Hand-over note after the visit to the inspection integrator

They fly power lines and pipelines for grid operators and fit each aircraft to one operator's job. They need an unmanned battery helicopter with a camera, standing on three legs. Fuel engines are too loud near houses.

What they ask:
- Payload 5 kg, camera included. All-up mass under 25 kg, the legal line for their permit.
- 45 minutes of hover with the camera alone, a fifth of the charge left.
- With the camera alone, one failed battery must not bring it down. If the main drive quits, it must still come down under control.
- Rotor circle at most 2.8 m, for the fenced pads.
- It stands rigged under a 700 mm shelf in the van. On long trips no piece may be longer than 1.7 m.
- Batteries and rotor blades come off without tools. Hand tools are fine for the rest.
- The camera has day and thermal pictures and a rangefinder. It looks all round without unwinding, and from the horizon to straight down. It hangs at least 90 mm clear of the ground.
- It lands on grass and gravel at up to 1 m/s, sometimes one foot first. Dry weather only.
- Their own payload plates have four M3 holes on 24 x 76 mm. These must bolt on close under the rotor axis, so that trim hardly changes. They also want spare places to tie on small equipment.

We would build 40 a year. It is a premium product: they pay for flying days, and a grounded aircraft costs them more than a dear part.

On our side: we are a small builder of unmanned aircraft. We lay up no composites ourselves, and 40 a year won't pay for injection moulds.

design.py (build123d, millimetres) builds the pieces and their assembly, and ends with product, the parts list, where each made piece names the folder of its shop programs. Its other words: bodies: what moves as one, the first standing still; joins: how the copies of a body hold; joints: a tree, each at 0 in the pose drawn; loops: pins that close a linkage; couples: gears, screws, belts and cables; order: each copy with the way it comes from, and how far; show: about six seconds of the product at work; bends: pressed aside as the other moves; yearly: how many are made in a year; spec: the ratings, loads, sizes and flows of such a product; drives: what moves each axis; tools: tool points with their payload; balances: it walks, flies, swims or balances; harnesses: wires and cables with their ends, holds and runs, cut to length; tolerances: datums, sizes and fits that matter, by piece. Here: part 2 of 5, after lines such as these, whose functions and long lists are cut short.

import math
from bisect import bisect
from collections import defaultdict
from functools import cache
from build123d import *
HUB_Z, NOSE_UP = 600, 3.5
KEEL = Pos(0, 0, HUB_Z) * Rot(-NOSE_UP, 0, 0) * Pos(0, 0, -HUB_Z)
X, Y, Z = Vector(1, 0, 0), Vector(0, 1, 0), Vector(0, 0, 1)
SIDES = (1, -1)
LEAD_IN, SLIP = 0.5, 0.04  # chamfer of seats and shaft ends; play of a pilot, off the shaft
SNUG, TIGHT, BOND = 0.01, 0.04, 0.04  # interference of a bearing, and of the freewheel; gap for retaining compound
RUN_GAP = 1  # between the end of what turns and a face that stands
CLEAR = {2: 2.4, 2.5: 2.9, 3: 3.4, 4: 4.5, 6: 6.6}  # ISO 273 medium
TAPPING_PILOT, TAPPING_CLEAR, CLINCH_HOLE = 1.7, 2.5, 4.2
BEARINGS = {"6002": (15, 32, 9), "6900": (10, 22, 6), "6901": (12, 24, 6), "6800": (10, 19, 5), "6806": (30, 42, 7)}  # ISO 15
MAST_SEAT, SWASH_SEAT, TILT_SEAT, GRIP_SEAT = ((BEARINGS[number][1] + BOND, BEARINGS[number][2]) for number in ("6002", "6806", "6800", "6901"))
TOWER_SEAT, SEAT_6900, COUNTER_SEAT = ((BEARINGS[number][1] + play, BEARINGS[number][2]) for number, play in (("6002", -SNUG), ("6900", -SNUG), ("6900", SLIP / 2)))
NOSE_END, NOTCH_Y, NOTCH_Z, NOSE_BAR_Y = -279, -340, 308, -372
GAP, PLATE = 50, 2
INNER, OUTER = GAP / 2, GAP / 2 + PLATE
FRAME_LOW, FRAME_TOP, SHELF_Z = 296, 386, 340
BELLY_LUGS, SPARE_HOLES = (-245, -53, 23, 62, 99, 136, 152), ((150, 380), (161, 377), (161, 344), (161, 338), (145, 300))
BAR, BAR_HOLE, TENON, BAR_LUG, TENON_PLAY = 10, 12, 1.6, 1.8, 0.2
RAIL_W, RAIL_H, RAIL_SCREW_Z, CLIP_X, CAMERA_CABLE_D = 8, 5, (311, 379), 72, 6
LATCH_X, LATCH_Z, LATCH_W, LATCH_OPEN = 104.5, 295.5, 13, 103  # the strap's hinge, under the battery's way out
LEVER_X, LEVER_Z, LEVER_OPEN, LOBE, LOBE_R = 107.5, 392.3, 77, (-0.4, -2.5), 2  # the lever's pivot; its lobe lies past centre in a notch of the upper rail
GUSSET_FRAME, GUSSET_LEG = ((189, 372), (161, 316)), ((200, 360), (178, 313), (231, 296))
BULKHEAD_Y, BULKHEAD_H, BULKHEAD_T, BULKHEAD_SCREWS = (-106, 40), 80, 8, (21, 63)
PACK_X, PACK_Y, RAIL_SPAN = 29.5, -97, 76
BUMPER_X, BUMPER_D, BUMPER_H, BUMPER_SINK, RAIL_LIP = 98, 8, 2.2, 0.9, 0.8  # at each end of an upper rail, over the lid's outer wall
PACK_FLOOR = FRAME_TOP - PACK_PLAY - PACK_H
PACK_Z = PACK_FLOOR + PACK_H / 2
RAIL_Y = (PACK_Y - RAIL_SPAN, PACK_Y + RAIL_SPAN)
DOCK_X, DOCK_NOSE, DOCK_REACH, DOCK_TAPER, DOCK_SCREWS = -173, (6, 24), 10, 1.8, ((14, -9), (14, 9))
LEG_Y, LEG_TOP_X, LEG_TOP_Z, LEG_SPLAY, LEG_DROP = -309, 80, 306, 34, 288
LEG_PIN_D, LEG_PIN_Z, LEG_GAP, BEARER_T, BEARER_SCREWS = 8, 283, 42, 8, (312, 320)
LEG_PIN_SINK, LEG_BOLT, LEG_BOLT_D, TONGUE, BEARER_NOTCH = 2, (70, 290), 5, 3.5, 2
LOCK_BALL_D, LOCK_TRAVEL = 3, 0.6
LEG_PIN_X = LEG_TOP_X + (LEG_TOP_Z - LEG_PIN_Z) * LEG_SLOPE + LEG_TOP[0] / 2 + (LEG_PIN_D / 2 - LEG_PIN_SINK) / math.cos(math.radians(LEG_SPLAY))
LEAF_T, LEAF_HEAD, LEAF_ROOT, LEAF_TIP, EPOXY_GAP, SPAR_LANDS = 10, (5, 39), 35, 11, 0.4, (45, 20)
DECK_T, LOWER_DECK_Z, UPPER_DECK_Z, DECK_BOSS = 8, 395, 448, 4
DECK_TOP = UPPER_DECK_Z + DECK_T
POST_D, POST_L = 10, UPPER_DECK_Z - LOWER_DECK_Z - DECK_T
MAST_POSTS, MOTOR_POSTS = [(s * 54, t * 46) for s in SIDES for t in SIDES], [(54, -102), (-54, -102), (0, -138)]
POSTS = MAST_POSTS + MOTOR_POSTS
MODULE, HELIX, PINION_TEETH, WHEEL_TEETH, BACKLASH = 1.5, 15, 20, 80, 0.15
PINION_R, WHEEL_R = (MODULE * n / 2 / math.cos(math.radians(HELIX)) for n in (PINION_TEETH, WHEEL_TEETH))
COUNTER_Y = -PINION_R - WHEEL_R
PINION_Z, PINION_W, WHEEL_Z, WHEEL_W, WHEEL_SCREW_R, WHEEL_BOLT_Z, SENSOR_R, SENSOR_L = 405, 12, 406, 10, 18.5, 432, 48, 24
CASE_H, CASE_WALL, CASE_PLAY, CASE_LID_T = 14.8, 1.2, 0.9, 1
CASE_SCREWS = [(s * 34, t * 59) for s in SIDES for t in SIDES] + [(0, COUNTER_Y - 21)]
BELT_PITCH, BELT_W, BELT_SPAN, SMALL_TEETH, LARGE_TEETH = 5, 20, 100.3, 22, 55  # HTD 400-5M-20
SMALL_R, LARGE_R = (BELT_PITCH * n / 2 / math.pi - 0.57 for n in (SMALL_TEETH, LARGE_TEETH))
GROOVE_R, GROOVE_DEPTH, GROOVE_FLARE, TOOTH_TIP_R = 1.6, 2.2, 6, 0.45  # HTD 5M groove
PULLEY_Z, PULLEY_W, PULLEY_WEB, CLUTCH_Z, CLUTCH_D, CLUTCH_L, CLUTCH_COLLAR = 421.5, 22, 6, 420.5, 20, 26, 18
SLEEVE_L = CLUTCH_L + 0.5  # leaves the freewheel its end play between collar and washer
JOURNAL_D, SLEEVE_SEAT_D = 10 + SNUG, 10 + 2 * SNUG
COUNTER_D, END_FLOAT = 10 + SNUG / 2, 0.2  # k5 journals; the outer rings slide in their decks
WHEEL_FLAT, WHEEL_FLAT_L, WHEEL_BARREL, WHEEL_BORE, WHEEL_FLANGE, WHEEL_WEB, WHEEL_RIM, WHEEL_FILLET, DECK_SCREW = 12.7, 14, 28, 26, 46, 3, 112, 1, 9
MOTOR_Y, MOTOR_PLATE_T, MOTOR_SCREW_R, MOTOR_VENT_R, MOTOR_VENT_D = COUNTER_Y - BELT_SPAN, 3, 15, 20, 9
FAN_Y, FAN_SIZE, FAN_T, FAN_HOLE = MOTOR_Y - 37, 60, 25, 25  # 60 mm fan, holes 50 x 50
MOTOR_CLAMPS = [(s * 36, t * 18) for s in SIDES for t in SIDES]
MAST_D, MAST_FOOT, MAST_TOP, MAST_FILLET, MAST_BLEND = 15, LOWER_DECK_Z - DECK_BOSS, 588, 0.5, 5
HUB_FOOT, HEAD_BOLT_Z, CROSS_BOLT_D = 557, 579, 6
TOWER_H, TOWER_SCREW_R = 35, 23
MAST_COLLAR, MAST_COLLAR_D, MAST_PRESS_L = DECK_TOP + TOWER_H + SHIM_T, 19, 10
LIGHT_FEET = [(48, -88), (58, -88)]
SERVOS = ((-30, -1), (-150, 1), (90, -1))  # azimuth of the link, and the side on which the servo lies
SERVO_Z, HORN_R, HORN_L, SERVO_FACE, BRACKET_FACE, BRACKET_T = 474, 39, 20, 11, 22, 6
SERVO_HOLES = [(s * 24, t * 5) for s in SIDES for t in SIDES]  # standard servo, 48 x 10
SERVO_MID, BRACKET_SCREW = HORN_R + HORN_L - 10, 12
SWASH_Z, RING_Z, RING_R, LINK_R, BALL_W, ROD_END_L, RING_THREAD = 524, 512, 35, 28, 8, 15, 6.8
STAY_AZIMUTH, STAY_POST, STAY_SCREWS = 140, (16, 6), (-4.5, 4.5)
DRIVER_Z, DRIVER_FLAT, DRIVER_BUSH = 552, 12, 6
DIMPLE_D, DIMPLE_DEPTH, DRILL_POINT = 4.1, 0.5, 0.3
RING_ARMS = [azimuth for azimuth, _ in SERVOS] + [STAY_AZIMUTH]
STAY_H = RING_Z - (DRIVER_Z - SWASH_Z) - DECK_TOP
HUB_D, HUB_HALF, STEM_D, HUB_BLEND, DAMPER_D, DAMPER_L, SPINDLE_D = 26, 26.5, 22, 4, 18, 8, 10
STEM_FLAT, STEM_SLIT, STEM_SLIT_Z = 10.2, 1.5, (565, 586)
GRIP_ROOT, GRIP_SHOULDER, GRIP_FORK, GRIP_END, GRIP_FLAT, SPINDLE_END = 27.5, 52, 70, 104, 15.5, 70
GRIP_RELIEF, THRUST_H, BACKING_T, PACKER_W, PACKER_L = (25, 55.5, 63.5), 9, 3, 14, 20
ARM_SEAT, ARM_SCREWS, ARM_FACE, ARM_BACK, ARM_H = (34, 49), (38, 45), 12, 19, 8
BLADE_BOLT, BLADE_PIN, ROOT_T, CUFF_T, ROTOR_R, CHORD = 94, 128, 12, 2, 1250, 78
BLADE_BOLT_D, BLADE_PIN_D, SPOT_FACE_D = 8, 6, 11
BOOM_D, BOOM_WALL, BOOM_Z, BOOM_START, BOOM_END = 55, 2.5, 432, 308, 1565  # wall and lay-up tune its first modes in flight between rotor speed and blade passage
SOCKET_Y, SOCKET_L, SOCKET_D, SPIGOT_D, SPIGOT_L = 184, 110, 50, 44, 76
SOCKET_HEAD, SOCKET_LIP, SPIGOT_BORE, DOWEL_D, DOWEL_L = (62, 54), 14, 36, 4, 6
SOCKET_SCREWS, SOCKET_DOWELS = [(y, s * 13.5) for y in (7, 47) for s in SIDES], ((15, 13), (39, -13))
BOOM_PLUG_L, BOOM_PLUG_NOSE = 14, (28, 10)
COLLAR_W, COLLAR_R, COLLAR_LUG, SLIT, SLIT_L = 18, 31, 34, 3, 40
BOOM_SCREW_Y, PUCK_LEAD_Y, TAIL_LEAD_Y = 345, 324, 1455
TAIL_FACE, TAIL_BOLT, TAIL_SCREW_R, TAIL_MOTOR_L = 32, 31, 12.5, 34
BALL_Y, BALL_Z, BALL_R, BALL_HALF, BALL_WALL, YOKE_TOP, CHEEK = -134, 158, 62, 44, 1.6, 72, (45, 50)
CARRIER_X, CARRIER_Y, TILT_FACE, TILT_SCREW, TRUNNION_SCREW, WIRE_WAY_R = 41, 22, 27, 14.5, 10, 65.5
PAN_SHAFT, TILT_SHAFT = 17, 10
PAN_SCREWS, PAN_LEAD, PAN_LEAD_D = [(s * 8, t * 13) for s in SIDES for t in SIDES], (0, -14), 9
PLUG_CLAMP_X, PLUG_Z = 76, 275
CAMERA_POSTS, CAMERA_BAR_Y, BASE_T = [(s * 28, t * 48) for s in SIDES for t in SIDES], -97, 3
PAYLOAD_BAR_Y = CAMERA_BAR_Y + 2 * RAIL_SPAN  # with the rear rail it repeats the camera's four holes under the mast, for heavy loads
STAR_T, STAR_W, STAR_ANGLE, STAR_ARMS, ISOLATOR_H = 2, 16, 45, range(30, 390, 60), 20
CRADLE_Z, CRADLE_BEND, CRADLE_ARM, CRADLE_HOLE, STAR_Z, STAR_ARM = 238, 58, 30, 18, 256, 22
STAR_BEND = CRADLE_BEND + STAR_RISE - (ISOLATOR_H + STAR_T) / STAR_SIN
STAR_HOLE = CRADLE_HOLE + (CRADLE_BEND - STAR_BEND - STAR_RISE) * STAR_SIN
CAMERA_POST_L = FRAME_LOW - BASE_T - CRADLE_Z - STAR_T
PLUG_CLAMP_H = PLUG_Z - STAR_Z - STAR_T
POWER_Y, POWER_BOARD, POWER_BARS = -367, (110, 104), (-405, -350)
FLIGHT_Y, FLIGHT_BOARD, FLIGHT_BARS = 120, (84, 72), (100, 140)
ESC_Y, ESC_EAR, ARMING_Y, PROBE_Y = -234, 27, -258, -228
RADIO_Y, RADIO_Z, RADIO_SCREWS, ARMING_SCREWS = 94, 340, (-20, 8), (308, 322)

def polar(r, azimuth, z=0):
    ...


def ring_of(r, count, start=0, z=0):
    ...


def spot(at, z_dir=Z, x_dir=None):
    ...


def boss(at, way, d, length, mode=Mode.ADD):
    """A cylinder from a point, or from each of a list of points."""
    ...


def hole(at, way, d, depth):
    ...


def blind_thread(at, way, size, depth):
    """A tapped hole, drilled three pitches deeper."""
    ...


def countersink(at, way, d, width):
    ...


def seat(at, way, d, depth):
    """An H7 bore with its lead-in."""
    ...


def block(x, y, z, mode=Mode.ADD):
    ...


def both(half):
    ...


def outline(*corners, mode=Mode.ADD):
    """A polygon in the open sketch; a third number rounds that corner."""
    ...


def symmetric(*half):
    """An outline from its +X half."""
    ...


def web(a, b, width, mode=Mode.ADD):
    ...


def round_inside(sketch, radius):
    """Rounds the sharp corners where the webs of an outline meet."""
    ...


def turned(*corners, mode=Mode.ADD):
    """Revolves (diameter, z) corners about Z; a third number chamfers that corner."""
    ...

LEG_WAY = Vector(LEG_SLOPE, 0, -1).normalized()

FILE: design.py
@cache
def make_video_processor():
    with BuildPart() as processor:
        block(both(9), both(10), (-38, 0))
        for x in both(5):
            hole((x, 0, 0), -Z, 2, 5)
    return processor.part


@cache
def make_trunnion():
    with BuildPart() as trunnion:
        turned((0, -2), (25, -2, 0.3), (25, 0), (12.5, 0), (12.5, 9), (JOURNAL_D, 9), (JOURNAL_D, 14, LEAD_IN), (0, 14))
        for x in both(TRUNNION_SCREW):
            hole((x, 0, -2), Z, TAPPING_CLEAR, 2)
    return trunnion.part


@cache
def make_pan_housing():
    height, bore = STAR_Z - BALL_Z - YOKE_TOP - 1, PAN_SHAFT + 2 * RUN_GAP
    with BuildPart() as housing:
        turned((bore, 0), (47, 0, LEAD_IN), (47, -height), (43, -height), (43, -2), (bore, -2))
        for x, y in PAN_SCREWS:
            hole((x, y, 0), -Z, CLEAR[2.5], 2)
        boss(PAN_LEAD, Z, PAN_LEAD_D - 0.5, STAR_T)  # lines the plate's hole for the motor's lead
        hole((*PAN_LEAD, STAR_T), -Z, PAN_LEAD_D - 2.5, STAR_T + 2)
    return housing.part


def star_arms(root, bend, length, screw):
    """Six arms that bend up, each with a hole for its isolator."""
    with BuildPart(mode=Mode.PRIVATE) as arm:
        block((root, bend), both(STAR_W / 2), (0, STAR_T))
        revolve(arm.faces().sort_by(Axis.X)[-1], Axis((bend, 0, 2 * STAR_T), -Y), STAR_ANGLE)
        with Locations(star_slope(bend)):
            Box(length, STAR_W, STAR_T, align=(Align.MIN, Align.CENTER, Align.MIN))
            hole((screw, 0, 0), Z, CLEAR[3], STAR_T)
    for azimuth in STAR_ARMS:
        add(Rot(0, 0, azimuth) * arm.part)


def star_slope(bend):
    """The underside of an arm, where its bend ends."""
    return Pos(bend, 0, 2 * STAR_T) * Rot(0, -STAR_ANGLE, 0) * Pos(0, 0, -2 * STAR_T)


CONTROLLER_SCREWS = [(18, 23), (-18, -23)]


@cache
def make_cradle():
    with BuildPart() as cradle:
        with BuildSketch() as plate:
            RegularPolygon(63, 6)
            fillet(plate.vertices(), 6)
            Circle(40, mode=Mode.SUBTRACT)
            with Locations(*CAMERA_POSTS):
                Circle(CLEAR[3] / 2, mode=Mode.SUBTRACT)
        extrude(amount=STAR_T)
        star_arms(50, CRADLE_BEND, CRADLE_ARM, CRADLE_HOLE)
    return cradle.part


@cache
def make_gimbal_plate():
    with BuildPart() as star:
        with BuildSketch():
            Circle(35)
            web((0, 0), (PLUG_CLAMP_X, 0), 12)  # tongue for the camera cable's clamp, which sways with the plug
            with Locations((PLUG_CLAMP_X, 0)):
                Circle(CLEAR[3] / 2, mode=Mode.SUBTRACT)
            Circle(6.4, mode=Mode.SUBTRACT)
            with Locations(PAN_LEAD):
                Circle(PAN_LEAD_D / 2, mode=Mode.SUBTRACT)
            with Locations(*PAN_SCREWS):
                Circle(CLEAR[2.5] / 2, mode=Mode.SUBTRACT)
            with Locations(*CONTROLLER_SCREWS):
                Circle(CLINCH_HOLE / 2, mode=Mode.SUBTRACT)
        extrude(amount=STAR_T)
        star_arms(33, STAR_BEND, STAR_ARM, STAR_HOLE)
    return star.part


@cache
def make_isolator():
    with BuildPart() as isolator:
        for z in (0, ISOLATOR_H - 5):
            block(both(4), both(11), (z, z + 5))
        with Locations(*[(0, y, ISOLATOR_H / 2) for y in (-9, -5, 5, 9)]):
            Torus(8.5, 0.8, rotation=(90, 0, 0))
        hole((0, 0, 0), Z, 3, ISOLATOR_H)
    return isolator.part


@cache
def make_camera_base():
    with BuildPart() as base:
        with BuildSketch():
            RectangleRounded(70, 110, 7)
            RectangleRounded(46, 56, 8, mode=Mode.SUBTRACT)
            with Locations(*CAMERA_POSTS, *[(x, y - BALL_Y) for x in both(BAR_HOLE) for y in (RAIL_Y[0], CAMERA_BAR_Y)]):
                Circle(CLEAR[3] / 2, mode=Mode.SUBTRACT)
        extrude(amount=BASE_T)
        for x, y in CAMERA_POSTS:
            countersink((x, y, BASE_T), -Z, CLEAR[3], 1.7)  # ISO 10642 M3
    return base.part


def pillar(d, length, size, depth, pilot=0):
    """A round spacer, tapped at both ends, with or without locating pilots."""
    with BuildPart() as spacer:
        turned((0, 0), (d, 0, 0.3), (d, length, 0.3), (0, length))
        reach = 2 if pilot else 0
        if pilot:
            turned((0, -reach), (pilot, -reach, 0.3), (pilot, length + reach, 0.3), (0, length + reach))
        blind_thread((0, 0, -reach), Z, size, depth)
        blind_thread((0, 0, length + reach), -Z, size, depth)
    return spacer.part


@cache
def make_camera_post():
    return pillar(8, CAMERA_POST_L, 3, 8)


@cache
def make_gimbal_controller():
    with BuildPart() as controller:
        block(both(21), both(18), (0, 22))
        block(both(14), both(18), (0, 13), Mode.SUBTRACT)
        for x, y in CONTROLLER_SCREWS:
            block((x - 3, x + 3), (y / 2, y * 1.17), (0, 2))
            hole((x, y, 0), Z, 3.2, 2)
    return controller.part


@cache
def make_slip_ring_case():
    with BuildPart() as case:
        turned((0, 1), (20, 1), (20, 0), (12.5, 0), (12.5, -16), (6.1, -16), (6.1, -14.1), (9.1, -14.1), (9.1, -5.9), (0, -5.9))
    return case.part


@cache
def make_slip_ring_shaft():
    with BuildPart() as shaft:
        turned((0, -6), (9, -6), (9, -14), (6, -14), (6, -18), (0, -18))
    return shaft.part


@cache
def make_stator(d, base, length, bore, screws, size):
    """The standing part of an outrunner: its base, tapped for the mount, and the wound core."""
    with BuildPart() as stator:
        turned((bore, 0), (d, 0, 1), (d, base), (d - 9, base), (d - 9, length), (bore, length))
        for x, y in screws:
            hole((x, y, 0), Z, size, base - 1)
    return stator.part


@cache
def make_bell(d, start, length, shaft, shaft_end, bore=0, screws=(), size=0, pilot=0):
    """The turning part of an outrunner: its magnet bell, 5 thick at the end, and the shaft."""
    with BuildPart() as bell:
        turned((bore, shaft_end), (shaft, shaft_end, 0.3), (shaft, length - 5), (d - 8, length - 5), (d - 8, start), (d, start), (d, length, 1.5), (bore, length))
        if pilot:
            boss((0, 0, length), Z, pilot, 5)
        for x, y in screws:
            hole((x, y, length), -Z, size, 5)
        if not bore:
            for at in ring_of(0.3 * d, 6, z=length):
                hole(at, -Z, d / 6, 5)
        if shaft_end < 0:
            block((shaft / 2 - 0.5, shaft), both(shaft), (shaft_end, -8), Mode.SUBTRACT)
    return bell.part


# Frame: flat pieces are drawn with X aft and Y up

CROSS_BARS = ([(ESC_Y + y, FRAME_TOP - BAR / 2) for y in both(ESC_EAR)] + [(y, FRAME_TOP - BAR / 2) for y in FLIGHT_BARS]
              + [(y, SHELF_Z - BAR / 2) for y in POWER_BARS] + [(y, FRAME_LOW + BAR / 2) for y in (NOSE_BAR_Y, PROBE_Y, CAMERA_BAR_Y, PAYLOAD_BAR_Y)])
BEARER_Y = [LEG_Y + y for y in both((LEG_GAP + BEARER_T) / 2)]
PLATE_ARMING, PLATE_DOCK = [(ARMING_Y, z) for z in ARMING_SCREWS], [(PACK_Y + DOCK_X + x, PACK_Z + y) for x, y in DOCK_SCREWS]
PLATE_RADIO = [(RADIO_Y + y, RADIO_Z) for y in RADIO_SCREWS]
PLATE_BEARERS, PLATE_RAILS = [(y, z) for y in BEARER_Y for z in BEARER_SCREWS], [(y, z) for y in RAIL_Y for z in RAIL_SCREW_Z]
BULKHEAD_TENON = sum(BULKHEAD_SCREWS) / 2
PLATE_BULKHEADS, PLATE_MORTISES = ([tuple((KEEL.inverse() * Pos(0, y, LOWER_DECK_Z - drop)).position)[1:] for y in BULKHEAD_Y for drop in drops]
                                   for drops in (BULKHEAD_SCREWS, [BULKHEAD_TENON]))
PLATE_SOCKET, PLATE_DOWELS = ([(SOCKET_Y + y, BOOM_Z - z) for y, z in holes] for holes in (SOCKET_SCREWS, SOCKET_DOWELS))
PLATE_COOLER = ((186, 400), (202, 400))


@cache
def make_side_plate():
    with BuildPart() as plate:
        with BuildSketch():
            outline((-414, FRAME_LOW, 12), (159, FRAME_LOW, 4), (213, 404, 4), (238, 411, 4), (238, 452, 4), (182, 452, 6), (164, FRAME_TOP, 10),
                    (-270, FRAME_TOP, 4), (-284, SHELF_Z, 8), (-414, SHELF_Z, 4))
            with Locations(*[(y, FRAME_LOW - 1) for y in BELLY_LUGS]):  # tie points for other payloads
                RectangleRounded(9, 10, 4)
                Circle(1.7, mode=Mode.SUBTRACT)
            with Locations(*[(y, FRAME_LOW) for y in RAIL_Y]):
                Rectangle(RAIL_W + 0.2, 2 * (PACK_FLOOR - FRAME_LOW), mode=Mode.SUBTRACT)
            with Locations(*[(y, FRAME_LOW) for y in BEARER_Y]):  # notches, ears and mortises locate all that stands between the plates
                Rectangle(BEARER_T + TENON_PLAY, 2 * BEARER_NOTCH, mode=Mode.SUBTRACT)
            with Locations(*[(y + ear, FRAME_TOP) for y in RAIL_Y for ear in both((RAIL_W + TENON_PLAY + 4) / 2)]):
                RectangleRounded(4, 6, 1)
            with Locations(*[(y, z + math.copysign((BAR - BAR_LUG) / 2, FRAME_LOW + BAR - z)) for y, z in CROSS_BARS]):
                Rectangle(BAR + TENON_PLAY, BAR_LUG + TENON_PLAY, mode=Mode.SUBTRACT)
            with Locations(*PLATE_MORTISES):
                Rectangle(BULKHEAD_T + TENON_PLAY, BAR + TENON_PLAY, rotation=NOSE_UP, mode=Mode.SUBTRACT)
            with Locations(*SPARE_HOLES):  # for the brackets of other equipment
                Circle(CLEAR[2.5] / 2, mode=Mode.SUBTRACT)
            with Locations(*PLATE_DOWELS):
                Circle(DOWEL_D / 2 + SNUG, mode=Mode.SUBTRACT)
            for y, length in ((-215, 56), (-135, 56), (-57, 46), (16, 52)):  # lightening windows
                with Locations((y, 342)):
                    RectangleRounded(length, 50, 10, mode=Mode.SUBTRACT)
            with Locations((PACK_Y + DOCK_X, PACK_Z)):
                RectangleRounded(DOCK_NOSE[0] + 1, DOCK_NOSE[1] + 2, 1, mode=Mode.SUBTRACT)
            with Locations(*CROSS_BARS, *PLATE_BEARERS, *PLATE_RADIO, *PLATE_ARMING, *PLATE_DOCK, *PLATE_COOLER):
                Circle(CLEAR[3] / 2, mode=Mode.SUBTRACT)
            with Locations(*PLATE_RAILS, *PLATE_BULKHEADS, *PLATE_SOCKET, *GUSSET_FRAME):
                Circle(CLEAR[4] / 2, mode=Mode.SUBTRACT)
        extrude(amount=PLATE)
    return plate.part


@cache
def make_gusset():
    with BuildPart() as gusset:
        with BuildSketch():
            outline(GUSSET_FRAME[0], GUSSET_FRAME[1], GUSSET_LEG[2], GUSSET_LEG[0])
            offset(amount=7)
            with Locations(*GUSSET_FRAME, *GUSSET_LEG):
                Circle(CLEAR[4] / 2, mode=Mode.SUBTRACT)
        extrude(amount=PLATE)
    return gusset.part


@cache
def make_frame_spacer():
    return pillar(8, GAP, 4, 11)


@cache
def make_cross_bar():
    with BuildPart() as bar:
        Box(GAP, BAR, BAR)
        block(both(INNER + TENON), both(BAR / 2), (-BAR / 2, BAR_LUG - BAR / 2))
        for s in SIDES:
            blind_thread((s * INNER, 0, 0), X * -s, 3, 7)
            hole((s * BAR_HOLE, 0, BAR / 2), -Z, 3, BAR)
    return bar.part


@cache
def make_bulkhead():
    """Carries the lower deck; its origin is the middle of its top."""
    with BuildPart() as bulkhead:
        with BuildSketch():
            symmetric((INNER, -BULKHEAD_H, 3), (INNER, 0))
            with Locations((0, -BULKHEAD_TENON)):
                RectangleRounded(GAP + 2 * TENON, BAR, 0.5)
                RectangleRounded(GAP - 18, 60, 4.5, mode=Mode.SUBTRACT)
                with GridLocations(GAP, BAR + 4.2, 2, 2):  # corner reliefs beside the tenons
                    Circle(2.1, mode=Mode.SUBTRACT)
        extrude(amount=BULKHEAD_T / 2, both=True)
        for s in SIDES:
            hole((s * DECK_SCREW, 0, 0), -Y, 4, 13)
            for drop in BULKHEAD_SCREWS:
                hole((s * INNER, -drop, 0), X * -s, 4, 10)
    return bulkhead.part


@cache
def make_lower_rail():
    top, eye = PACK_FLOOR - FRAME_LOW, LATCH_Z - FRAME_LOW
    with BuildPart() as rail:
        with BuildSketch():
            symmetric((LATCH_X - 10, 0, 6), (LATCH_X - 3, eye - 3.5, 3), (LATCH_X + 3.5, eye - 3.5), (LATCH_X + 3.5, eye + 3.5, 3.4), (LATCH_X - 4.5, eye + 3.5, 3),
                      (LATCH_X - 9, top, 3), (INNER, top), (INNER, 21, 1))  # the eye's square corner stops the open latch
        extrude(amount=RAIL_W / 2, both=True)
        for s in SIDES:
            hole((s * (INNER + 0.2), top + 1.6, -RAIL_W), Z, 4.2, 2 * RAIL_W)  # corner relief for the side plate
            blind_thread((s * INNER, RAIL_SCREW_Z[0] - FRAME_LOW, 0), X * -s, 4, 9.5)
            blind_thread((s * BAR_HOLE, 0, 0), Y, 3, 7)
            hole((s * LATCH_X, eye, -RAIL_W), Z, 3, 2 * RAIL_W)
    return rail.part


@cache
def make_upper_rail():
    x, z = LEVER_X + LOBE[0], LEVER_Z + LOBE[1] - FRAME_TOP
    with BuildPart() as rail:
        with BuildSketch():
            symmetric((INNER, -13, 1), (INNER, 0), (x + 4.6, 0, 1), (x + 4.6, z - LOBE_R + RAIL_LIP), (x - 6, 3), (x - 14, RAIL_H))
            for s in SIDES:  # notch for the latch's lobe
                web((s * x, z), (s * (x + 2), z), 2 * LOBE_R, Mode.SUBTRACT)
                web(*[(s * BUMPER_X + end, BUMPER_SINK - 2) for end in both(BUMPER_D / 2)], 4, Mode.SUBTRACT)  # seat of the bumper
        extrude(amount=RAIL_W / 2, both=True)
        for s in SIDES:
            hole((s * (INNER + 0.2), -1.6, -RAIL_W), Z, 4.2, 2 * RAIL_W)  # corner relief for the side plate
            blind_thread((s * INNER, RAIL_SCREW_Z[1] - FRAME_TOP, 0), X * -s, 4, 9.5)
        hole((CLIP_X, 0, 0), Y, 3, RAIL_H)  # for a cable clip
    return rail.part


@cache
def make_rail_bumper():
    """A rubber dome that the shut latch squeezes onto the battery; it is the latch's spring."""
    radius = BUMPER_D ** 2 / (8 * BUMPER_H) + BUMPER_H / 2
    with BuildPart() as bumper:
        with Locations((0, 0, BUMPER_H - radius)):
            Sphere(radius)
        split(bisect_by=Plane.XY)
    return bumper.part


@cache
def make_cable_clip():
    r = CAMERA_CABLE_D / 2
    with BuildPart() as clip:
        block((-4, 8), both(4), (0, 2))
        boss((8, -4, r + 1), Y, 2 * r + 2, 8)
        hole((8, -4, r + 1), Y, 2 * r, 8)
        hole((0, 0, 0), Z, 3.2, 2)
    return clip.part


@cache
def make_plug_clamp():
    """A standoff clamp that opens by hand; its origin is the cable's axis, X."""
    with BuildPart() as clamp:
        boss((0, 0, 0), Z, 7, PLUG_CLAMP_H)
        boss((-4, 0, 0), X, CAMERA_CABLE_D + 3, 8)
        hole((-4, 0, 0), X, CAMERA_CABLE_D, 8)
        hole((0, 0, PLUG_CLAMP_H), -Z, 3, 9)
    return clamp.part


def bearer(bolt_d):
    """Cross member for both front legs, drawn at its height in the airframe; each leg plugs into a groove in its +Z face."""
    shelf, half = FRAME_LOW + BEARER_NOTCH, LEAF_T / 2 + 0.05
    with BuildPart() as member:
        with BuildSketch():
            symmetric((66, 280, 20), (80, 276, 10), (LEG_PIN_X + 7, 276, 6.5), (LEG_PIN_X + 7, 289, 6.5), (102, 295, 10), (90, LEG_TOP_Z + 1.5, 5),
                      (74, LEG_TOP_Z + 1.5, 5), (60, shelf, 10), (INNER, shelf), (INNER, 324, 1))
            with Locations((0, 304)):
                RectangleRounded(24, 28, 5.5, mode=Mode.SUBTRACT)
            for s in SIDES:
                with Locations((s * (INNER + 0.2), shelf + 1.6)):  # corner relief for the side plate
                    Circle(2.1, mode=Mode.SUBTRACT)
                with Locations((s * LEG_PIN_X, LEG_PIN_Z)):
                    Circle(LEG_PIN_D / 2, mode=Mode.SUBTRACT)
                with Locations((s * LEG_BOLT[0], LEG_BOLT[1])):
                    Circle(bolt_d / 2, mode=Mode.SUBTRACT)
        extrude(amount=BEARER_T / 2, both=True)
        for s in SIDES:
            with BuildSketch(Plane((s * LEG_TOP_X, LEG_TOP_Z, BEARER_T / 2), (s * LEG_WAY.X, LEG_WAY.Z, 0), Z)):
                outline((LEAF_HEAD[0], -half), (50, -half), (50, half), (LEAF_HEAD[0], half))
                with Locations(*[(LEAF_HEAD[0] + 1.1, y) for y in both(half - 1.1)]):
                    Circle(1.65)
            extrude(amount=-TONGUE, mode=Mode.SUBTRACT)
            for z in BEARER_SCREWS:
                blind_thread((s * INNER, z, 0), X * -s, 3, 7)
    return member.part


@cache
def make_front_bearer():
    return bearer(LEG_BOLT_D)


@cache
def make_rear_bearer():
    return bearer(LEG_BOLT_D + 0.2)


def release_pin(d, grip, head):
    """The body of a ball-lock pin; its origin is under the head."""
    turned((0, -grip - 6), (d - SLIP, -grip - 6, 1), (d - SLIP, 0), (d + 5, 0), (d + 5, 3), (d + 2, 4), (d + 2, head - 9), (d + 5, head - 8),
           (d + 5, head - 3), (5, head - 3), (5, head, 0.5), (0, head))


@cache
def make_blade_pin():
    grip = ROOT_T + 2 * CUFF_T
    with BuildPart() as pin:
        release_pin(BLADE_PIN_D, grip, 26)
        with Locations(*[(s * (BLADE_PIN_D / 2 - 0.7), 0, -grip - 1) for s in SIDES]):
            Sphere(1.2)
    return pin.part


LOCK_BALL = Vector(LEG_PIN_D / 2 - 1, 0, -LEG_GAP - 2 * BEARER_T - 1.2)


@cache
def make_leg_pin():
    with BuildPart() as pin:
        release_pin(LEG_PIN_D, LEG_GAP + 2 * BEARER_T, 20)
        with Locations((0, -6, 14.5)):
            Torus(9, 0.8)
        with BuildSketch(Plane(LOCK_BALL)):  # the ball's pocket, staked over at its mouth
            web((-LOCK_TRAVEL, 0), (0, 0), LOCK_BALL_D + 0.06)
            split(bisect_by=Plane.XZ)
        revolve(axis=Axis(LOCK_BALL, X), mode=Mode.SUBTRACT)
    return pin.part


@cache
def make_lock_ball():
    with BuildPart() as ball:
        Sphere(LOCK_BALL_D / 2)
    return ball.part


@cache
def make_boom_socket():
    d, head = SOCKET_HEAD
    with BuildPart() as socket:
        turned((41, 0, 1), (d, 0, LEAD_IN), (d, head, LEAD_IN), (SOCKET_D - SLIP, head), (SOCKET_D - SLIP, SOCKET_L, LEAD_IN),
               (SPIGOT_D, SOCKET_L, LEAD_IN), (SPIGOT_D, SOCKET_LIP), (41, SOCKET_LIP))
        block(both(INNER), both(INNER), (0, SOCKET_L), Mode.INTERSECT)
        for s in SIDES:
            hole([(s * INNER, y, z) for z, y in SOCKET_SCREWS], X * -s, 4, 10)
            hole([(s * INNER, y, z) for z, y in SOCKET_DOWELS], X * -s, DOWEL_D - 2 * SNUG, 10)
        with BuildSketch(Plane.XZ):
            web((0, SOCKET_L - SLIT_L), (0, SOCKET_L + 5), SLIT)
        extrude(amount=-30, mode=Mode.SUBTRACT)
        hole((INNER, 0, SOCKET_L - COLLAR_W / 2), -X, CLEAR[4], 6)
    return socket.part


def plug_nose(play, mode):
    """The keyed nose of the boom's plug, or the room for it."""
    d, length = BOOM_PLUG_NOSE
    turned((0, 0), (d + 2 * play, 0), (d + 2 * play, -length - play, 1.5), (0, -length - play), mode=mode)
    block(both(1.5 + play), (0, d / 2 + 2 + play), (2 - length - play, 0), mode)


@cache
def make_boom_plug():
    """All the boom's wiring parts here when the boom is drawn off; its origin is the spigot's end."""
    with BuildPart() as plug:
        turned((0, -1), (SPIGOT_BORE + 4, -1), (SPIGOT_BORE + 4, 0), (SPIGOT_BORE - 0.1, 0), (SPIGOT_BORE - 0.1, BOOM_PLUG_L, LEAD_IN), (0, BOOM_PLUG_L))
        plug_nose(0, Mode.ADD)
    return plug.part


@cache
def make_boom_receptacle():
    lip = SOCKET_LIP + SPIGOT_L - SOCKET_L
    with BuildPart() as receptacle:
        turned((0, lip), (SPIGOT_D - 0.1, lip, LEAD_IN), (SPIGOT_D - 0.1, -1.5), (0, -1.5))
        plug_nose(0.2, Mode.SUBTRACT)
    return receptacle.part


@cache
def make_boom_collar(slit=True):
    with BuildPart() as collar:
        with BuildSketch() as face:
            Circle(COLLAR_R - 2)
            symmetric((8, 20), (8, COLLAR_LUG + 5, 2))
            outline((20, -15), (COLLAR_R, -5, 2), (COLLAR_R, 5, 2), (20, 15))
            outline((-15, -20), (-5, -COLLAR_R - 2, 2), (5, -COLLAR_R - 2, 2), (15, -20))  # sighting pad on the crown
            round_inside(face, 3.2)
            Circle(SOCKET_D / 2, mode=Mode.SUBTRACT)
        extrude(amount=COLLAR_W / 2, both=True)
        if slit:
            block(both(SLIT / 2), (0, 50), both(COLLAR_W), Mode.SUBTRACT)
        hole((0, COLLAR_LUG, 0), X, CLEAR[4], 8)
        hole((0, COLLAR_LUG, 0), -X, 4, 8)
        hole((COLLAR_R, 0, 0), -X, CLEAR[4], 8)
        hole((COLLAR_R, 0, 0), -X, 8, 1)
    return collar.part


@cache
def make_boom_spigot():
    """Its origin is the mouth of the socket."""
    mouth = SOCKET_Y + SOCKET_L
    flange, plug = BOOM_START - mouth, BOOM_D - 2 * BOOM_WALL - 0.1
    with BuildPart() as spigot:
        turned((SPIGOT_BORE, -SPIGOT_L, 1), (SPIGOT_D - SLIP, -SPIGOT_L, 1), (SPIGOT_D - SLIP, 0), (56, 0, LEAD_IN), (56, flange, 0.3), (plug, flange),
               (plug, flange + 48, LEAD_IN), (43, flange + 48, LEAD_IN), (43, 5), (SPIGOT_BORE, 5))
        hole((SPIGOT_D / 2, 0, -COLLAR_W / 2), -X, 4, 5)
        hole((0, -BOOM_D / 2, PUCK_LEAD_Y - mouth), Y, 12, 9)
        for azimuth in range(45, 360, 90):
            hole(polar(BOOM_D / 2, azimuth, BOOM_SCREW_Y - mouth), polar(-1, azimuth), 3, 6)
    return spigot.part


@cache
def make_tail_mount():
    """Saddle on the boom's starboard side: X runs along the boom from its axis, Z outboard."""
    with BuildPart() as mount:
        with BuildSketch(Plane.XY.offset(TAIL_FACE)):
            RectangleRounded(2 * TAIL_BOLT + 14, 32, 5)
        extrude(amount=-8)
        hole((-50, 0, 0), X, BOOM_D, 100)
        hole((0, 0, TAIL_FACE), -Z, 10, 8)
        for x in both(TAIL_BOLT):
            hole((x, 0, TAIL_FACE), -Z, CLEAR[4], 8)
        for at in ring_of(TAIL_SCREW_R, 4, 45, TAIL_FACE):
            hole(at, -Z, CLEAR[3], 8)
            hole(at - Z * 2.5, -Z, 6.5, 8)
    return mount.part


@cache
def make_grommet():
    lip = -BOOM_WALL - 0.8
    with BuildPart() as grommet:
        turned((10, lip - 1.2), (17, lip - 1.2, LEAD_IN), (17, lip), (14, lip), (14, 0.5), (17, 0.5), (17, 1.7, LEAD_IN), (10, 1.7))
    return grommet.part


# Transmission

def toothed(teeth, z, width, hand):
    """Involute helical teeth, 20 degrees; a tooth stands on +X at the lower face."""
    helix = math.radians(HELIX)
    pitch_r = MODULE * teeth / 2 / math.cos(helix)
    pressure = math.atan(math.tan(math.radians(20)) / math.cos(helix))
    base, root, tip = pitch_r * math.cos(pressure), pitch_r - 1.25 * MODULE, pitch_r + MODULE

    def half_tooth(r):
        roll = math.acos(min(base / r, 1))
        return math.degrees(math.pi / 2 / teeth - BACKLASH / 2 / pitch_r + math.tan(pressure) - pressure - math.tan(roll) + roll)

    start = max(base, root)
    radii = (start, (start + tip) / 2, tip)
    with BuildSketch(Plane.XY.offset(z), mode=Mode.PRIVATE) as section:
        with BuildLine():
            for k in range(teeth):
                mid, after = 360 * k / teeth, 360 * (k + 1) / teeth
                for s in SIDES:
                    ThreePointArc(*[polar(r, mid + s * half_tooth(r)) for r in radii])
                    if base > root:
                        Line(polar(root, mid + s * half_tooth(base)), polar(base, mid + s * half_tooth(base)))
                Line(polar(tip, mid - half_tooth(tip)), polar(tip, mid + half_tooth(tip)))
                Line(polar(root, mid + half_tooth(start)), polar(root, after - half_tooth(start)))
        make_face()
    twist = hand * math.degrees(width * math.tan(helix) / pitch_r)
    add(Solid.extrude_linear_with_rotation(section.sketch.face(), (0, 0, z), (0, 0, width), twist))

@cache
def make_main_wheel(cut=True):
    """Case-hardened; at the peak of 36 N m its teeth bear 90 MPa at the root and 730 MPa on the flank. The speed sensor counts its windows."""
    with BuildPart() as wheel:
        if cut:
            toothed(WHEEL_TEETH, 0, WHEEL_W, 1)
        else:
            boss((0, 0, 0), Z, 2 * (WHEEL_R + MODULE), WHEEL_W)
        with BuildPart(mode=Mode.SUBTRACT) as hollow:
            boss((0, 0, WHEEL_WEB), Z, WHEEL_RIM, WHEEL_W)
            fillet(hollow.edges().sort_by(Axis.Z)[0], WHEEL_FILLET)
            boss((0, 0, 0), Z, WHEEL_BORE, WHEEL_W)
            boss(ring_of(WHEEL_SCREW_R, 6), Z, 3.1, WHEEL_W)
            boss(ring_of(41, 6), Z, 26.5, WHEEL_W)
    return wheel.part


def case_outline(grow, bosses=()):
    """The plan of wheel and pinion, grown all round."""
    with BuildSketch(mode=Mode.PRIVATE) as plan:
        Circle(WHEEL_R + MODULE + grow)
        with Locations((0, COUNTER_Y)):
            Circle(PINION_R + MODULE + grow)
        for at in bosses:
            with Locations(at):
                Circle(3.2)
        round_inside(plan, 3)
    return plan.sketch


@cache
def make_gear_case():
    """Holds semi-fluid grease round wheel and pinion; it stands between the four posts, bedded on the lower deck in sealant."""
    with BuildPart() as case:
        extrude(case_outline(CASE_PLAY + CASE_WALL, CASE_SCREWS), CASE_H)
        extrude(Pos(0, 0, CASE_WALL) * case_outline(CASE_PLAY), CASE_H, mode=Mode.SUBTRACT)
        for y, d in ((0, WHEEL_FLANGE), (-SENSOR_R, CLEAR[6]), (COUNTER_Y, 24)):
            hole((0, y, 0), Z, d, CASE_WALL)
        hole([(x, y, CASE_H) for x, y in CASE_SCREWS], -Z, TAPPING_PILOT, 8)
    return case.part


@cache
def make_gear_lid():
    with BuildPart() as lid:
        extrude(case_outline(CASE_PLAY + CASE_WALL, CASE_SCREWS), CASE_LID_T)
        for y, d in ((0, WHEEL_BARREL), (COUNTER_Y, CLUTCH_COLLAR)):  # gap seals
            hole((0, y, 0), Z, d + 1, CASE_LID_T)
        hole(CASE_SCREWS, Z, TAPPING_CLEAR, CASE_LID_T)
    return lid.part


@cache
def make_wheel_hub():
    """Its origin is the wheel's lower face; its nose stands on the lower mast bearing."""
    nose, top = MAST_FOOT + BEARINGS["6002"][2] - WHEEL_Z, WHEEL_BOLT_Z - WHEEL_Z + 8
    with BuildPart() as hub:
        turned((MAST_D, nose), (19.5, nose, 0.3), (19.5, 0), (WHEEL_BORE - SLIP, 0, LEAD_IN), (WHEEL_BORE - SLIP, WHEEL_WEB), (WHEEL_FLANGE, WHEEL_WEB, 0.3),
               (WHEEL_FLANGE, WHEEL_WEB + 5, 0.3), (WHEEL_BARREL, WHEEL_WEB + 5), (WHEEL_BARREL, top, LEAD_IN), (MAST_D, top, LEAD_IN))
        for s in SIDES:
            block(both(10), (s * WHEEL_FLAT, s * WHEEL_BARREL), (top - WHEEL_FLAT_L, top), Mode.SUBTRACT)
        hole((0, -WHEEL_FLAT, WHEEL_BOLT_Z - WHEEL_Z), Y, CROSS_BOLT_D, 2 * WHEEL_FLAT)
        hole(ring_of(WHEEL_SCREW_R, 6, z=WHEEL_WEB), Z, 3, 5)
    return hub.part


@cache
def make_countershaft(cut=True):
    """Its origin is the pinion's lower face."""
    foot, collar = LOWER_DECK_Z + DECK_T - PINION_Z, CLUTCH_Z - PINION_Z
    step = collar + SLEEVE_L
    with BuildPart() as shaft:
        turned((0, foot - 6), (COUNTER_D, foot - 6, LEAD_IN), (COUNTER_D, foot), (13, foot), (13, 1), (CLUTCH_COLLAR, 1), (CLUTCH_COLLAR, collar),
               (SLEEVE_SEAT_D, collar), (SLEEVE_SEAT_D, step), (COUNTER_D, step), (COUNTER_D, step + 7, LEAD_IN), (0, step + 7))
        if cut:
            toothed(PINION_TEETH, 0, PINION_W, -1)
        else:
            boss((0, 0, 0), Z, 2 * (PINION_R + MODULE), PINION_W)
    return shaft.part


def htd_rim(radius, teeth):
    """The outline of a timing pulley: round-bottomed grooves with flared flanks and rounded tips."""
    centre = Vector(radius - GROOVE_DEPTH + GROOVE_R, 0)
    flanks = [centre + polar(GROOVE_R, s * (90 + GROOVE_FLARE)) + polar(out, s * GROOVE_FLARE) for s, out in ((1, 0), (1, 2), (-1, 2), (-1, 0))]
    with BuildSketch(mode=Mode.PRIVATE) as groove:
        with BuildLine():
            Polyline(*flanks)
            ThreePointArc(flanks[-1], (radius - GROOVE_DEPTH, 0), flanks[0])
        make_face()
    with BuildSketch(mode=Mode.PRIVATE) as rim:
        Circle(radius)
        with PolarLocations(0, teeth):
            add(groove.sketch, mode=Mode.SUBTRACT)
        fillet([v for v in rim.vertices() if Vector(v).length > radius - 0.01], TOOTH_TIP_R)
    return rim.sketch


@cache
def make_large_pulley():
    with BuildPart() as pulley:
        extrude(htd_rim(LARGE_R, LARGE_TEETH), PULLEY_W)
        hole(ring_of(26, 6), Z, 18, PULLEY_W)
        turned((30, PULLEY_WEB), (76, PULLEY_WEB), (76, PULLEY_W), (30, PULLEY_W), mode=Mode.SUBTRACT)
        seat((0, 0, PULLEY_W), -Z, CLUTCH_D - TIGHT, PULLEY_W)  # HFL1426 freewheel
    return pulley.part


@cache
def make_small_pulley():
    with BuildPart() as pulley:
        extrude(htd_rim(SMALL_R, SMALL_TEETH), PULLEY_W)
        for z in (-1, PULLEY_W):
            boss((0, 0, z), Z, 40, 1)
        hole((0, 0, -1), Z, 8 + BOND / 2, PULLEY_W + 2)
        hole((0, 0, PULLEY_W / 2), X, 4, 20)
    return pulley.part


@cache
def make_belt():
    """The belt's back, about the large pulley's axis; its teeth are left out."""
    lean = math.degrees(math.asin((LARGE_R - SMALL_R) / BELT_SPAN))
    with BuildPart() as belt:
        for grow, mode in ((1.7, Mode.ADD), (0, Mode.SUBTRACT)):
            a, b = polar(LARGE_R + grow, -lean), polar(SMALL_R + grow, -lean) - Y * BELT_SPAN
            with BuildSketch():
                with BuildLine():
                    ThreePointArc(a, (0, LARGE_R + grow), (-a.X, a.Y))
                    Line((-a.X, a.Y), (-b.X, b.Y))
                    ThreePointArc((-b.X, b.Y), (0, -BELT_SPAN - SMALL_R - grow), b)
                    Line(b, a)
                make_face()
            extrude(amount=BELT_W, dir=Z, mode=mode)
    return belt.part


@cache
def make_mast(ground=True):
    """Its origin is its lower end; it keeps its full diameter into the hub."""
    collar, top = MAST_COLLAR - MAST_FOOT, MAST_TOP - MAST_FOOT
    with BuildPart() as mast:
        turned((0, 0), (MAST_D, 0, LEAD_IN), (MAST_D, collar - MAST_PRESS_L), (MAST_D + SNUG, collar - MAST_PRESS_L), (MAST_D + SNUG, collar),
               (MAST_COLLAR_D, collar, 0.3), (MAST_COLLAR_D, collar + 2), (MAST_D - SLIP, collar + 2 + MAST_BLEND), (MAST_D - SLIP, top, LEAD_IN), (0, top))
        (fillet if ground else chamfer)(mast.edges().filter_by(GeomType.CIRCLE).sort_by_distance((0, 0, collar))[0], MAST_FILLET)
        blind_thread((0, 0, 0), Z, 6, 15)
        for z, across in ((WHEEL_BOLT_Z, Y), (HEAD_BOLT_Z, X)):  # reamed; the lower lies in the neutral plane of the rotor's moment
            hole(Z * (z - MAST_FOOT) - across * MAST_D, across, CROSS_BOLT_D, 2 * MAST_D)
        with Locations(spot((DIMPLE_DEPTH - MAST_D / 2, 0, DRIVER_Z - MAST_FOOT), X)):  # clocks the driver collar, and so the swashplate, to the blades
            hole((0, 0, 0), -Z, DIMPLE_D, DIMPLE_DEPTH)
            Cone(DIMPLE_D / 2, 0, DRILL_POINT * DIMPLE_D, align=(Align.CENTER, Align.CENTER, Align.MIN), mode=Mode.SUBTRACT)
    return mast.part


@cache
def make_mast_cap():
    with BuildPart() as cap:
        turned((CLEAR[6], 0), (19.5, 0, 0.3), (19.5, 3, LEAD_IN), (CLEAR[6], 3))
    return cap.part


@cache
def make_lower_deck():
    with BuildPart() as deck:
        with BuildSketch() as plan:
            web((0, BULKHEAD_Y[1] - 4), (0, BULKHEAD_Y[0] + 4), 36)
            Circle(28)
            for post in MAST_POSTS + MOTOR_POSTS[-1:]:
                web((0, 0), post, 14)
            x, y = LIGHT_FEET[1]
            symmetric((x + 5.5, MOTOR_POSTS[0][1] - 7, 7), (x + 5.5, y + 5.5, 5))
            round_inside(plan, 4.5)
        extrude(amount=DECK_T)
        boss((0, 0, 0), -Z, 40, DECK_BOSS)
        seat((0, 0, -DECK_BOSS), Z, *MAST_SEAT)
        hole((0, 0, 0), Z, 28, DECK_T)
        hole((0, 0, DECK_T), -Z, WHEEL_FLANGE, RUN_GAP)  # clears the heads of the wheel's screws
        seat((0, COUNTER_Y, DECK_T), -Z, *COUNTER_SEAT)
        hole((0, COUNTER_Y, 0), Z, 18, DECK_T)
        hole((0, -SENSOR_R, 0), Z, 6, DECK_T)
        hole(POSTS, Z, CLEAR[4], DECK_T)
        hole([(x, y, DECK_T) for x, y in POSTS], -Z, 7, 2.5)
        hole(MOTOR_POSTS, Z, 8, 2.5)  # these heads lie sunk, clear of the batteries
        for s in SIDES:
            for y in BULKHEAD_Y:
                hole((s * DECK_SCREW, y, 0), Z, CLEAR[4], DECK_T)
                hole((s * DECK_SCREW, y, DECK_T), -Z, 8, 4.5)
            for x, y in LIGHT_FEET:
                hole((s * x, y, 0), Z, 3, DECK_T)
    return deck.part


BRACKET_SCREWS = [Vector(SERVO_MID + r, hand * (BRACKET_FACE + BRACKET_T / 2)).rotate(Axis.Z, azimuth) for azimuth, hand in SERVOS for r in both(BRACKET_SCREW)]
BRACKET_SCREWS += [Vector(RING_R + LINK_R - x, STAY_POST[1] / 2 - DRIVER_FLAT).rotate(Axis.Z, STAY_AZIMUTH) for x in STAY_SCREWS]


@cache
def make_upper_deck():
    with BuildPart() as deck:
        with BuildSketch():
            outline((-62, -58, 8), (-62, -39, 6), (-30, -16, 8), (-30, 14, 8), (-66, 45, 6), (-52, 61, 6), (-14, 29, 8), (17, 29, 6), (17, 69, 6), (33, 69, 6),
                    (40, 54, 8), (62, 54, 6), (62, 40, 6), (30, 16, 8), (30, -16, 8), (62, -39, 6), (62, -58, 8),
                    (16, -58, 8), (9, -32, 6), (-9, -32, 6), (-16, -58, 8))
        extrude(amount=DECK_T)
        hole((0, 0, 0), Z, 22, DECK_T)
        hole(MAST_POSTS, Z, CLEAR[4], DECK_T)
        hole(MAST_POSTS, Z, 7, 2.5)
        hole(BRACKET_SCREWS, Z, CLEAR[3], DECK_T)
        hole(BRACKET_SCREWS, Z, 6.5, 3.5)
        hole(ring_of(TOWER_SCREW_R, 4), Z, 3, DECK_T)
    return deck.part


@cache
def make_motor_deck():
    """Carries the motor and the countershaft's upper bearing; it lifts off to change the belt, while mast and servos stay."""
    with BuildPart() as deck:
        with BuildSketch():
            symmetric((11, COUNTER_Y + 15, 10), (38, -95, 12), (61, -95, 7), (61, -108, 6), (43, -126, 20), (43, FAN_Y, 12))
            web((0, MOTOR_Y - 2), (0, MOTOR_Y + 6), 44, Mode.SUBTRACT)
            web((-22, -110), (22, -110), 22, Mode.SUBTRACT)
            with Locations((-23, -139), (23, -139)):
                Circle(11, mode=Mode.SUBTRACT)
        extrude(amount=DECK_T)
        seat((0, COUNTER_Y, 0), Z, COUNTER_SEAT[0], COUNTER_SEAT[1] + END_FLOAT)
        hole((0, COUNTER_Y, 0), Z, 18, DECK_T)
        hole(MOTOR_POSTS, Z, CLEAR[4], DECK_T)
        hole(MOTOR_POSTS, Z, 7, 2.5)
        hole([(x, MOTOR_Y + y) for x, y in MOTOR_CLAMPS], Z, 4, DECK_T)
        for x in both(FAN_HOLE):
            blind_thread((x, FAN_Y, DECK_T / 2), Y, 4, 11.5)
    return deck.part


@cache
def make_deck_post():
    return pillar(POST_D, POST_L, 4, 12, pilot=7 - SLIP)


@cache
def make_bearing_tower():
    outside, width = TOWER_SEAT
    with BuildPart() as tower:
        turned((18, -4), (22 - SLIP, -4, LEAD_IN), (22 - SLIP, 0), (54, 0, 0.3), (54, 3, 0.3), (38, 3), (38, TOWER_H, LEAD_IN),
               (outside, TOWER_H, LEAD_IN), (outside, TOWER_H - width), (29, TOWER_H - width), (29, 4), (18, 4))
        for at in ring_of(TOWER_SCREW_R, 4):
            hole(at, Z, CLEAR[3], 3)
    return tower.part


@cache
def make_motor_plate():
    with BuildPart() as plate:
        with BuildSketch():
            RectangleRounded(86, 56, 7)
            Circle(8, mode=Mode.SUBTRACT)
            with PolarLocations(MOTOR_SCREW_R, 4, 45):
                Circle(CLEAR[4] / 2, mode=Mode.SUBTRACT)
            with PolarLocations(MOTOR_VENT_R, 4):  # the motor's own fan draws air through these
                Circle(MOTOR_VENT_D / 2, mode=Mode.SUBTRACT)
            with Locations(*MOTOR_CLAMPS):  # slots to tension the belt
                SlotCenterToCenter(4, CLEAR[4], rotation=90, mode=Mode.SUBTRACT)
        extrude(amount=MOTOR_PLATE_T)
    return plate.part


@cache
def make_main_stator():
    with BuildPart() as stator:
        add(make_stator(63, 9, 46, 8.05, MOTOR_HOLES, 4))
        hole(ring_of(MOTOR_VENT_R, 4), Z, MOTOR_VENT_D, 46)
    return stator.part


@cache
def make_fan():
    """Draws air from the open belly over the main controller and blows it round the motor, to leave by neck and tail; its impeller stands."""
    with BuildPart() as fan:
        with BuildSketch():
            RectangleRounded(FAN_SIZE, FAN_SIZE, 5)
            Circle(FAN_SIZE / 2 - 1.5, mode=Mode.SUBTRACT)
            Circle(13)
            with GridLocations(2 * FAN_HOLE, 2 * FAN_HOLE, 2, 2):
                Circle(CLEAR[4] / 2, mode=Mode.SUBTRACT)
        extrude(amount=FAN_T)
        with PolarLocations(21, 4):
            Box(17, 2, 2, align=(Align.CENTER, Align.CENTER, Align.MIN))
        with Locations((0, 0, FAN_T / 2)), PolarLocations(19, 7):
            Box(16, 1, 16, rotation=(40, 0, 0))
    return fan.part


# Controls

@cache
def make_servo_case():
    """Standard 40 x 20 servo; its origin is where the output leaves the case."""
    with BuildPart() as case:
        with BuildSketch(Plane((10, 0, 0))):
            RectangleRounded(40, 20, 1.5)
        extrude(amount=-36)
        block((-17, 37), both(9), (SERVO_FACE - BRACKET_FACE, SERVO_FACE - BRACKET_FACE + 2.5))
        boss((0, 0, 0), Z, 13, 1.5)
        hole((0, 0, 1.5), -Z, 6.1, 9.5)
        for x, y in SERVO_HOLES:
            hole((10 + x, y, -5), -Z, 3.6, 10)
    return case.part


@cache
def make_servo_output():
    with BuildPart() as output:
        turned((0, -8), (6, -8), (6, 5.5, 0.3), (3, 5.5), (3, -1), (0, -1))
    return output.part


@cache
def make_servo_horn():
    with BuildPart() as horn:
        with BuildSketch():
            outline((-6, -6.5, 5.5), (HORN_L + 3.5, -3.3, 3), (HORN_L + 3.5, 3.3, 3), (-6, 6.5, 5.5))
        extrude(amount=5)
        hole((0, 0, 0), Z, 6, 3.5)  # 25-tooth spline
        hole((0, 0, 0), Z, 3.2, 5)
        hole((HORN_L, 0, 0), Z, 3, 5)
    return horn.part


@cache
def make_servo_bracket():
    """Its origin is the middle of the servo, on the face for the lugs."""
    low = DECK_TOP - SERVO_Z
    with BuildPart() as bracket:
        with BuildSketch():
            symmetric((28, low), (28, 10, 2), (20.7, 10), (20.7, -10.7, 2.1))
        extrude(amount=-BRACKET_T)
        for x, y in SERVO_HOLES:
            hole((x, y, 0), -Z, 3, BRACKET_T)
        for x in both(BRACKET_SCREW):
            hole((x, low, -BRACKET_T / 2), Y, 3, 8)
    return bracket.part


@cache
def make_rod_end():
    """Its origin is the ball's centre, the eye's axis is Z, the shank runs along X."""
    with BuildPart() as end:
        Cylinder(5.2, 3.4)
        block((3, 8), both(2.1), both(1.7))
        boss((7, 0, 0), X, 5.5, ROD_END_L - 7)
        Sphere(3.78, mode=Mode.SUBTRACT)
        hole((ROD_END_L, 0, 0), -X, 3, 7.6)
    return end.part


@cache
def make_rod_end_ball():
    with BuildPart() as ball:
        Sphere(3.75)
        Cylinder(2.1, BALL_W)
        Cylinder(1.55, BALL_W, mode=Mode.SUBTRACT)
    return ball.part


def spider(d, reach, azimuths, z0, z1):
    """A round plate with square-ended arms."""
    with BuildSketch(Plane.XY.offset(z0), mode=Mode.PRIVATE) as plan:
        Circle(d / 2)
        for azimuth in azimuths:
            Rectangle(reach, 8, rotation=azimuth, align=(Align.MIN, Align.CENTER))
        fillet([v for v in plan.vertices() if any(abs(Vector(v).rotate(Axis.Z, -a).X - math.sqrt(d * d / 4 - 16)) < 0.01 for a in azimuths)], 3.5)
    extrude(plan.sketch, z1 - z0)


@cache
def make_standing_ring():
    reach = RING_R - BALL_W / 2
    with BuildPart() as ring:
        spider(48, reach, RING_ARMS, -4.5, 4.5)
        seat((0, 0, 4.5), -Z, *SWASH_SEAT)
        hole((0, 0, 4.5), -Z, 39, 9)
        for azimuth in RING_ARMS:
            blind_thread(polar(reach, azimuth), polar(-1, azimuth), 3, RING_THREAD)
    return ring.part


@cache
def make_turning_ring():
    """Its origin is the centre of the swash ball."""
    reach, shoulder = LINK_R - BALL_W / 2, RING_Z + 4.5 - SWASH_Z
    bore, _, width = BEARINGS["6806"]
    with BuildPart() as ring:
        spider(33, reach, range(0, 360, 90), -4.5, 4.5)
        turned((0, -4.5), (33, -4.5), (33, shoulder), (bore - BOND, shoulder), (bore - BOND, shoulder - width, LEAD_IN), (0, shoulder - width))
        seat((0, 0, 4.5), -Z, 26 + BOND, 9)  # GE15 spherical bearing
        hole((0, 0, 0), -Z, 23.5, 20)
        for azimuth in (0, 90, 270):
            blind_thread(polar(reach, azimuth), polar(-1, azimuth), 3, RING_THREAD)
    return ring.part


@cache
def make_swash_ball():
    with BuildPart() as ball:
        Sphere(11)
        Box(30, 30, 12, mode=Mode.INTERSECT)
        Cylinder(MAST_D / 2, 12, mode=Mode.SUBTRACT)
    return ball.part


@cache
def make_swash_socket():
    with BuildPart() as socket:
        Cylinder(13, 9)
        Sphere(11.03, mode=Mode.SUBTRACT)
    return socket.part


@cache
def make_stay_post():
    """Carries the scissors that keep the standing ring from turning; its origin is their pivot, X points to the mast."""
    width, thick = STAY_POST
    with BuildPart() as post:
        block(both(width / 2), (DRIVER_FLAT - thick, DRIVER_FLAT), (-STAY_H, 4))
        hole((0, DRIVER_FLAT, 0), -Y, 3, thick)
        for x in STAY_SCREWS:
            blind_thread((x, DRIVER_FLAT - thick / 2, -STAY_H), Z, 3, 7)
    return post.part


@cache
def make_driver_collar():
    with BuildPart() as collar:
        Cylinder(13, 10)
        block(both(10), (DRIVER_FLAT, 15), both(5), Mode.SUBTRACT)
        seat((0, 0, -5), Z, MAST_D, 10)
        hole((0, DRIVER_FLAT, 0), -Y, 3, 6)
        hole((-13, 0, 0), X, 4, 7)
    return collar.part


@cache
def make_driver_arm():
    near, knee, thick = DRIVER_FLAT + 0.3, 3.3, DRIVER_BUSH - 0.6
    with BuildPart() as arm:
        with BuildSketch():
            outline((-4, near), (11, near, 4), (20, knee, 4), (LINK_R + 4, knee), (LINK_R + 4, knee + thick), (22, knee + thick, 4),
                    (13, near + thick, 4), (-4, near + thick))
        extrude(amount=4, both=True)
        hole((0, near, 0), Y, 4.5, thick)
        hole((LINK_R, knee, 0), Y, 4.5, thick)
    return arm.part


@cache
def make_driver_bush():
    with BuildPart() as bush:
        turned((3.1, 0), (4.5 - SLIP, 0), (4.5 - SLIP, DRIVER_BUSH, 0.2), (3.1, DRIVER_BUSH))
    return bush.part


@cache
def make_driver_link():
    """Its origin is the knee, whose axis is Z; the rod end screws on along X."""
    length = DRIVER_Z - SWASH_Z - ROD_END_L
    with BuildPart() as link:
        with BuildSketch():
            outline((-4, -4, 3.5), (length, -4), (length, 4), (-4, 4, 3.5))
            Circle(3 / 2, mode=Mode.SUBTRACT)
        extrude(amount=3, both=True)
        blind_thread((length, 0, 0), -X, 3, 7)
    return link.part


# Rotor head

@cache
def make_rotor_hub():
    """The cross bolt draws the slit stem onto the mast; the closed ring at its foot takes the rotor's moment."""
    foot, bolt = HUB_FOOT - HUB_Z, HEAD_BOLT_Z - HUB_Z
    with BuildPart() as hub:
        Cylinder(HUB_D / 2, 2 * HUB_HALF, rotation=(0, -90, 0))
        boss((0, 0, 0), -Z, STEM_D, -foot)
        fillet([e for e in hub.edges() if e.geom_type not in (GeomType.LINE, GeomType.CIRCLE)], HUB_BLEND)
        seat((0, 0, foot), Z, MAST_D, MAST_TOP - HUB_FOOT + 1)
        hole((-HUB_HALF, 0, 0), X, 12, 2 * HUB_HALF)
        for s in SIDES:
            seat((s * HUB_HALF, 0, 0), X * -s, DAMPER_D, DAMPER_L)
            hole((s * STEM_FLAT, 0, bolt), X * s, SPOT_FACE_D, 5)
        hole((-STEM_D, 0, bolt), X, CROSS_BOLT_D, 2 * STEM_D)
        with BuildSketch(Plane.XZ):
            web(*[(0, z - HUB_Z) for z in STEM_SLIT_Z], STEM_SLIT)
        extrude(amount=HUB_D, both=True, mode=Mode.SUBTRACT)
    return hub.part


@cache
def make_spindle():
    with BuildPart() as spindle:
        turned((0, -SPINDLE_END), (SPINDLE_D, -SPINDLE_END, LEAD_IN), (SPINDLE_D, SPINDLE_END, LEAD_IN), (0, SPINDLE_END))
        for s in SIDES:
            blind_thread((0, 0, s * SPINDLE_END), Z * -s, 6, 15)
    return spindle.part


@cache
def make_spindle_cap():
    """Closes the bearing stack and carries the outer radial bearing; its origin is the spindle's end."""
    with BuildPart() as cap:
        turned((SPINDLE_D, -6), (12, -6, 0.3), (12, 0), (15, 0), (15, 3, LEAD_IN), (CLEAR[6], 3), (CLEAR[6], 0), (SPINDLE_D, 0))
    return cap.part


@cache
def make_blade_grip(cut=True):
    """Z runs out along the blade from the hub's centre, X points down, -Y leads."""
    fork, (bore, width) = ROOT_T / 2 + CUFF_T, SEAT_6900
    with BuildPart() as grip:
        turned((bore, GRIP_ROOT, LEAD_IN), (HUB_D, GRIP_ROOT, 0.3), (29, GRIP_SHOULDER), (30.5, GRIP_FORK), (34, 88), (34, GRIP_END - 4), (29, GRIP_END),
               (GRIP_SEAT[0], GRIP_END, LEAD_IN), (GRIP_SEAT[0], GRIP_SHOULDER), (12, GRIP_SHOULDER), (12, GRIP_ROOT + 7),
               (18, GRIP_ROOT + 7), (18, GRIP_ROOT + width), (bore, GRIP_ROOT + width))
        if cut:
            d, inner, outer = GRIP_RELIEF  # clears the thrust bearing's cage and shaft washer
            turned((0, inner - LEAD_IN), (d, inner - LEAD_IN, LEAD_IN), (d, outer), (0, outer), mode=Mode.SUBTRACT)
            block(both(fork), both(20), (GRIP_FORK, GRIP_END), Mode.SUBTRACT)
            for s in SIDES:
                block((s * GRIP_FLAT, s * 20), both(20), (GRIP_FORK, GRIP_END), Mode.SUBTRACT)
            block(both(20), (-20, -ARM_FACE), ARM_SEAT, Mode.SUBTRACT)
            hole((-20, 0, BLADE_BOLT), X, BLADE_BOLT_D + 0.1, 40)
            for z in ARM_SCREWS:
                hole((0, -ARM_FACE, z), Y, 3, 8)
    return grip.part


@cache
def make_backing_ring():
    """Backs the whole ball track of the thrust bearing's shaft washer."""
    with BuildPart() as ring:
        turned((SPINDLE_D + 0.1, 0), (20, 0, 0.3), (20, BACKING_T - 0.5, 0.3), (15, BACKING_T - 0.5), (15, BACKING_T), (SPINDLE_D + 0.1, BACKING_T))
    return ring.part


@cache
def make_lug_packer():
    """Fills the hollow that the bearing bore leaves in a lug, so that the bolt clamps the cuff plate on a full face."""
    with BuildPart() as packer:
        Cylinder(BEARINGS["6901"][1] / 2, PACKER_L)
        block((ROOT_T / 2 + CUFF_T, GRIP_FLAT), both(PACKER_W / 2), both(PACKER_L), Mode.INTERSECT)
        hole((0, 0, 0), X, BLADE_BOLT_D + 0.1, GRIP_FLAT)
    return packer.part
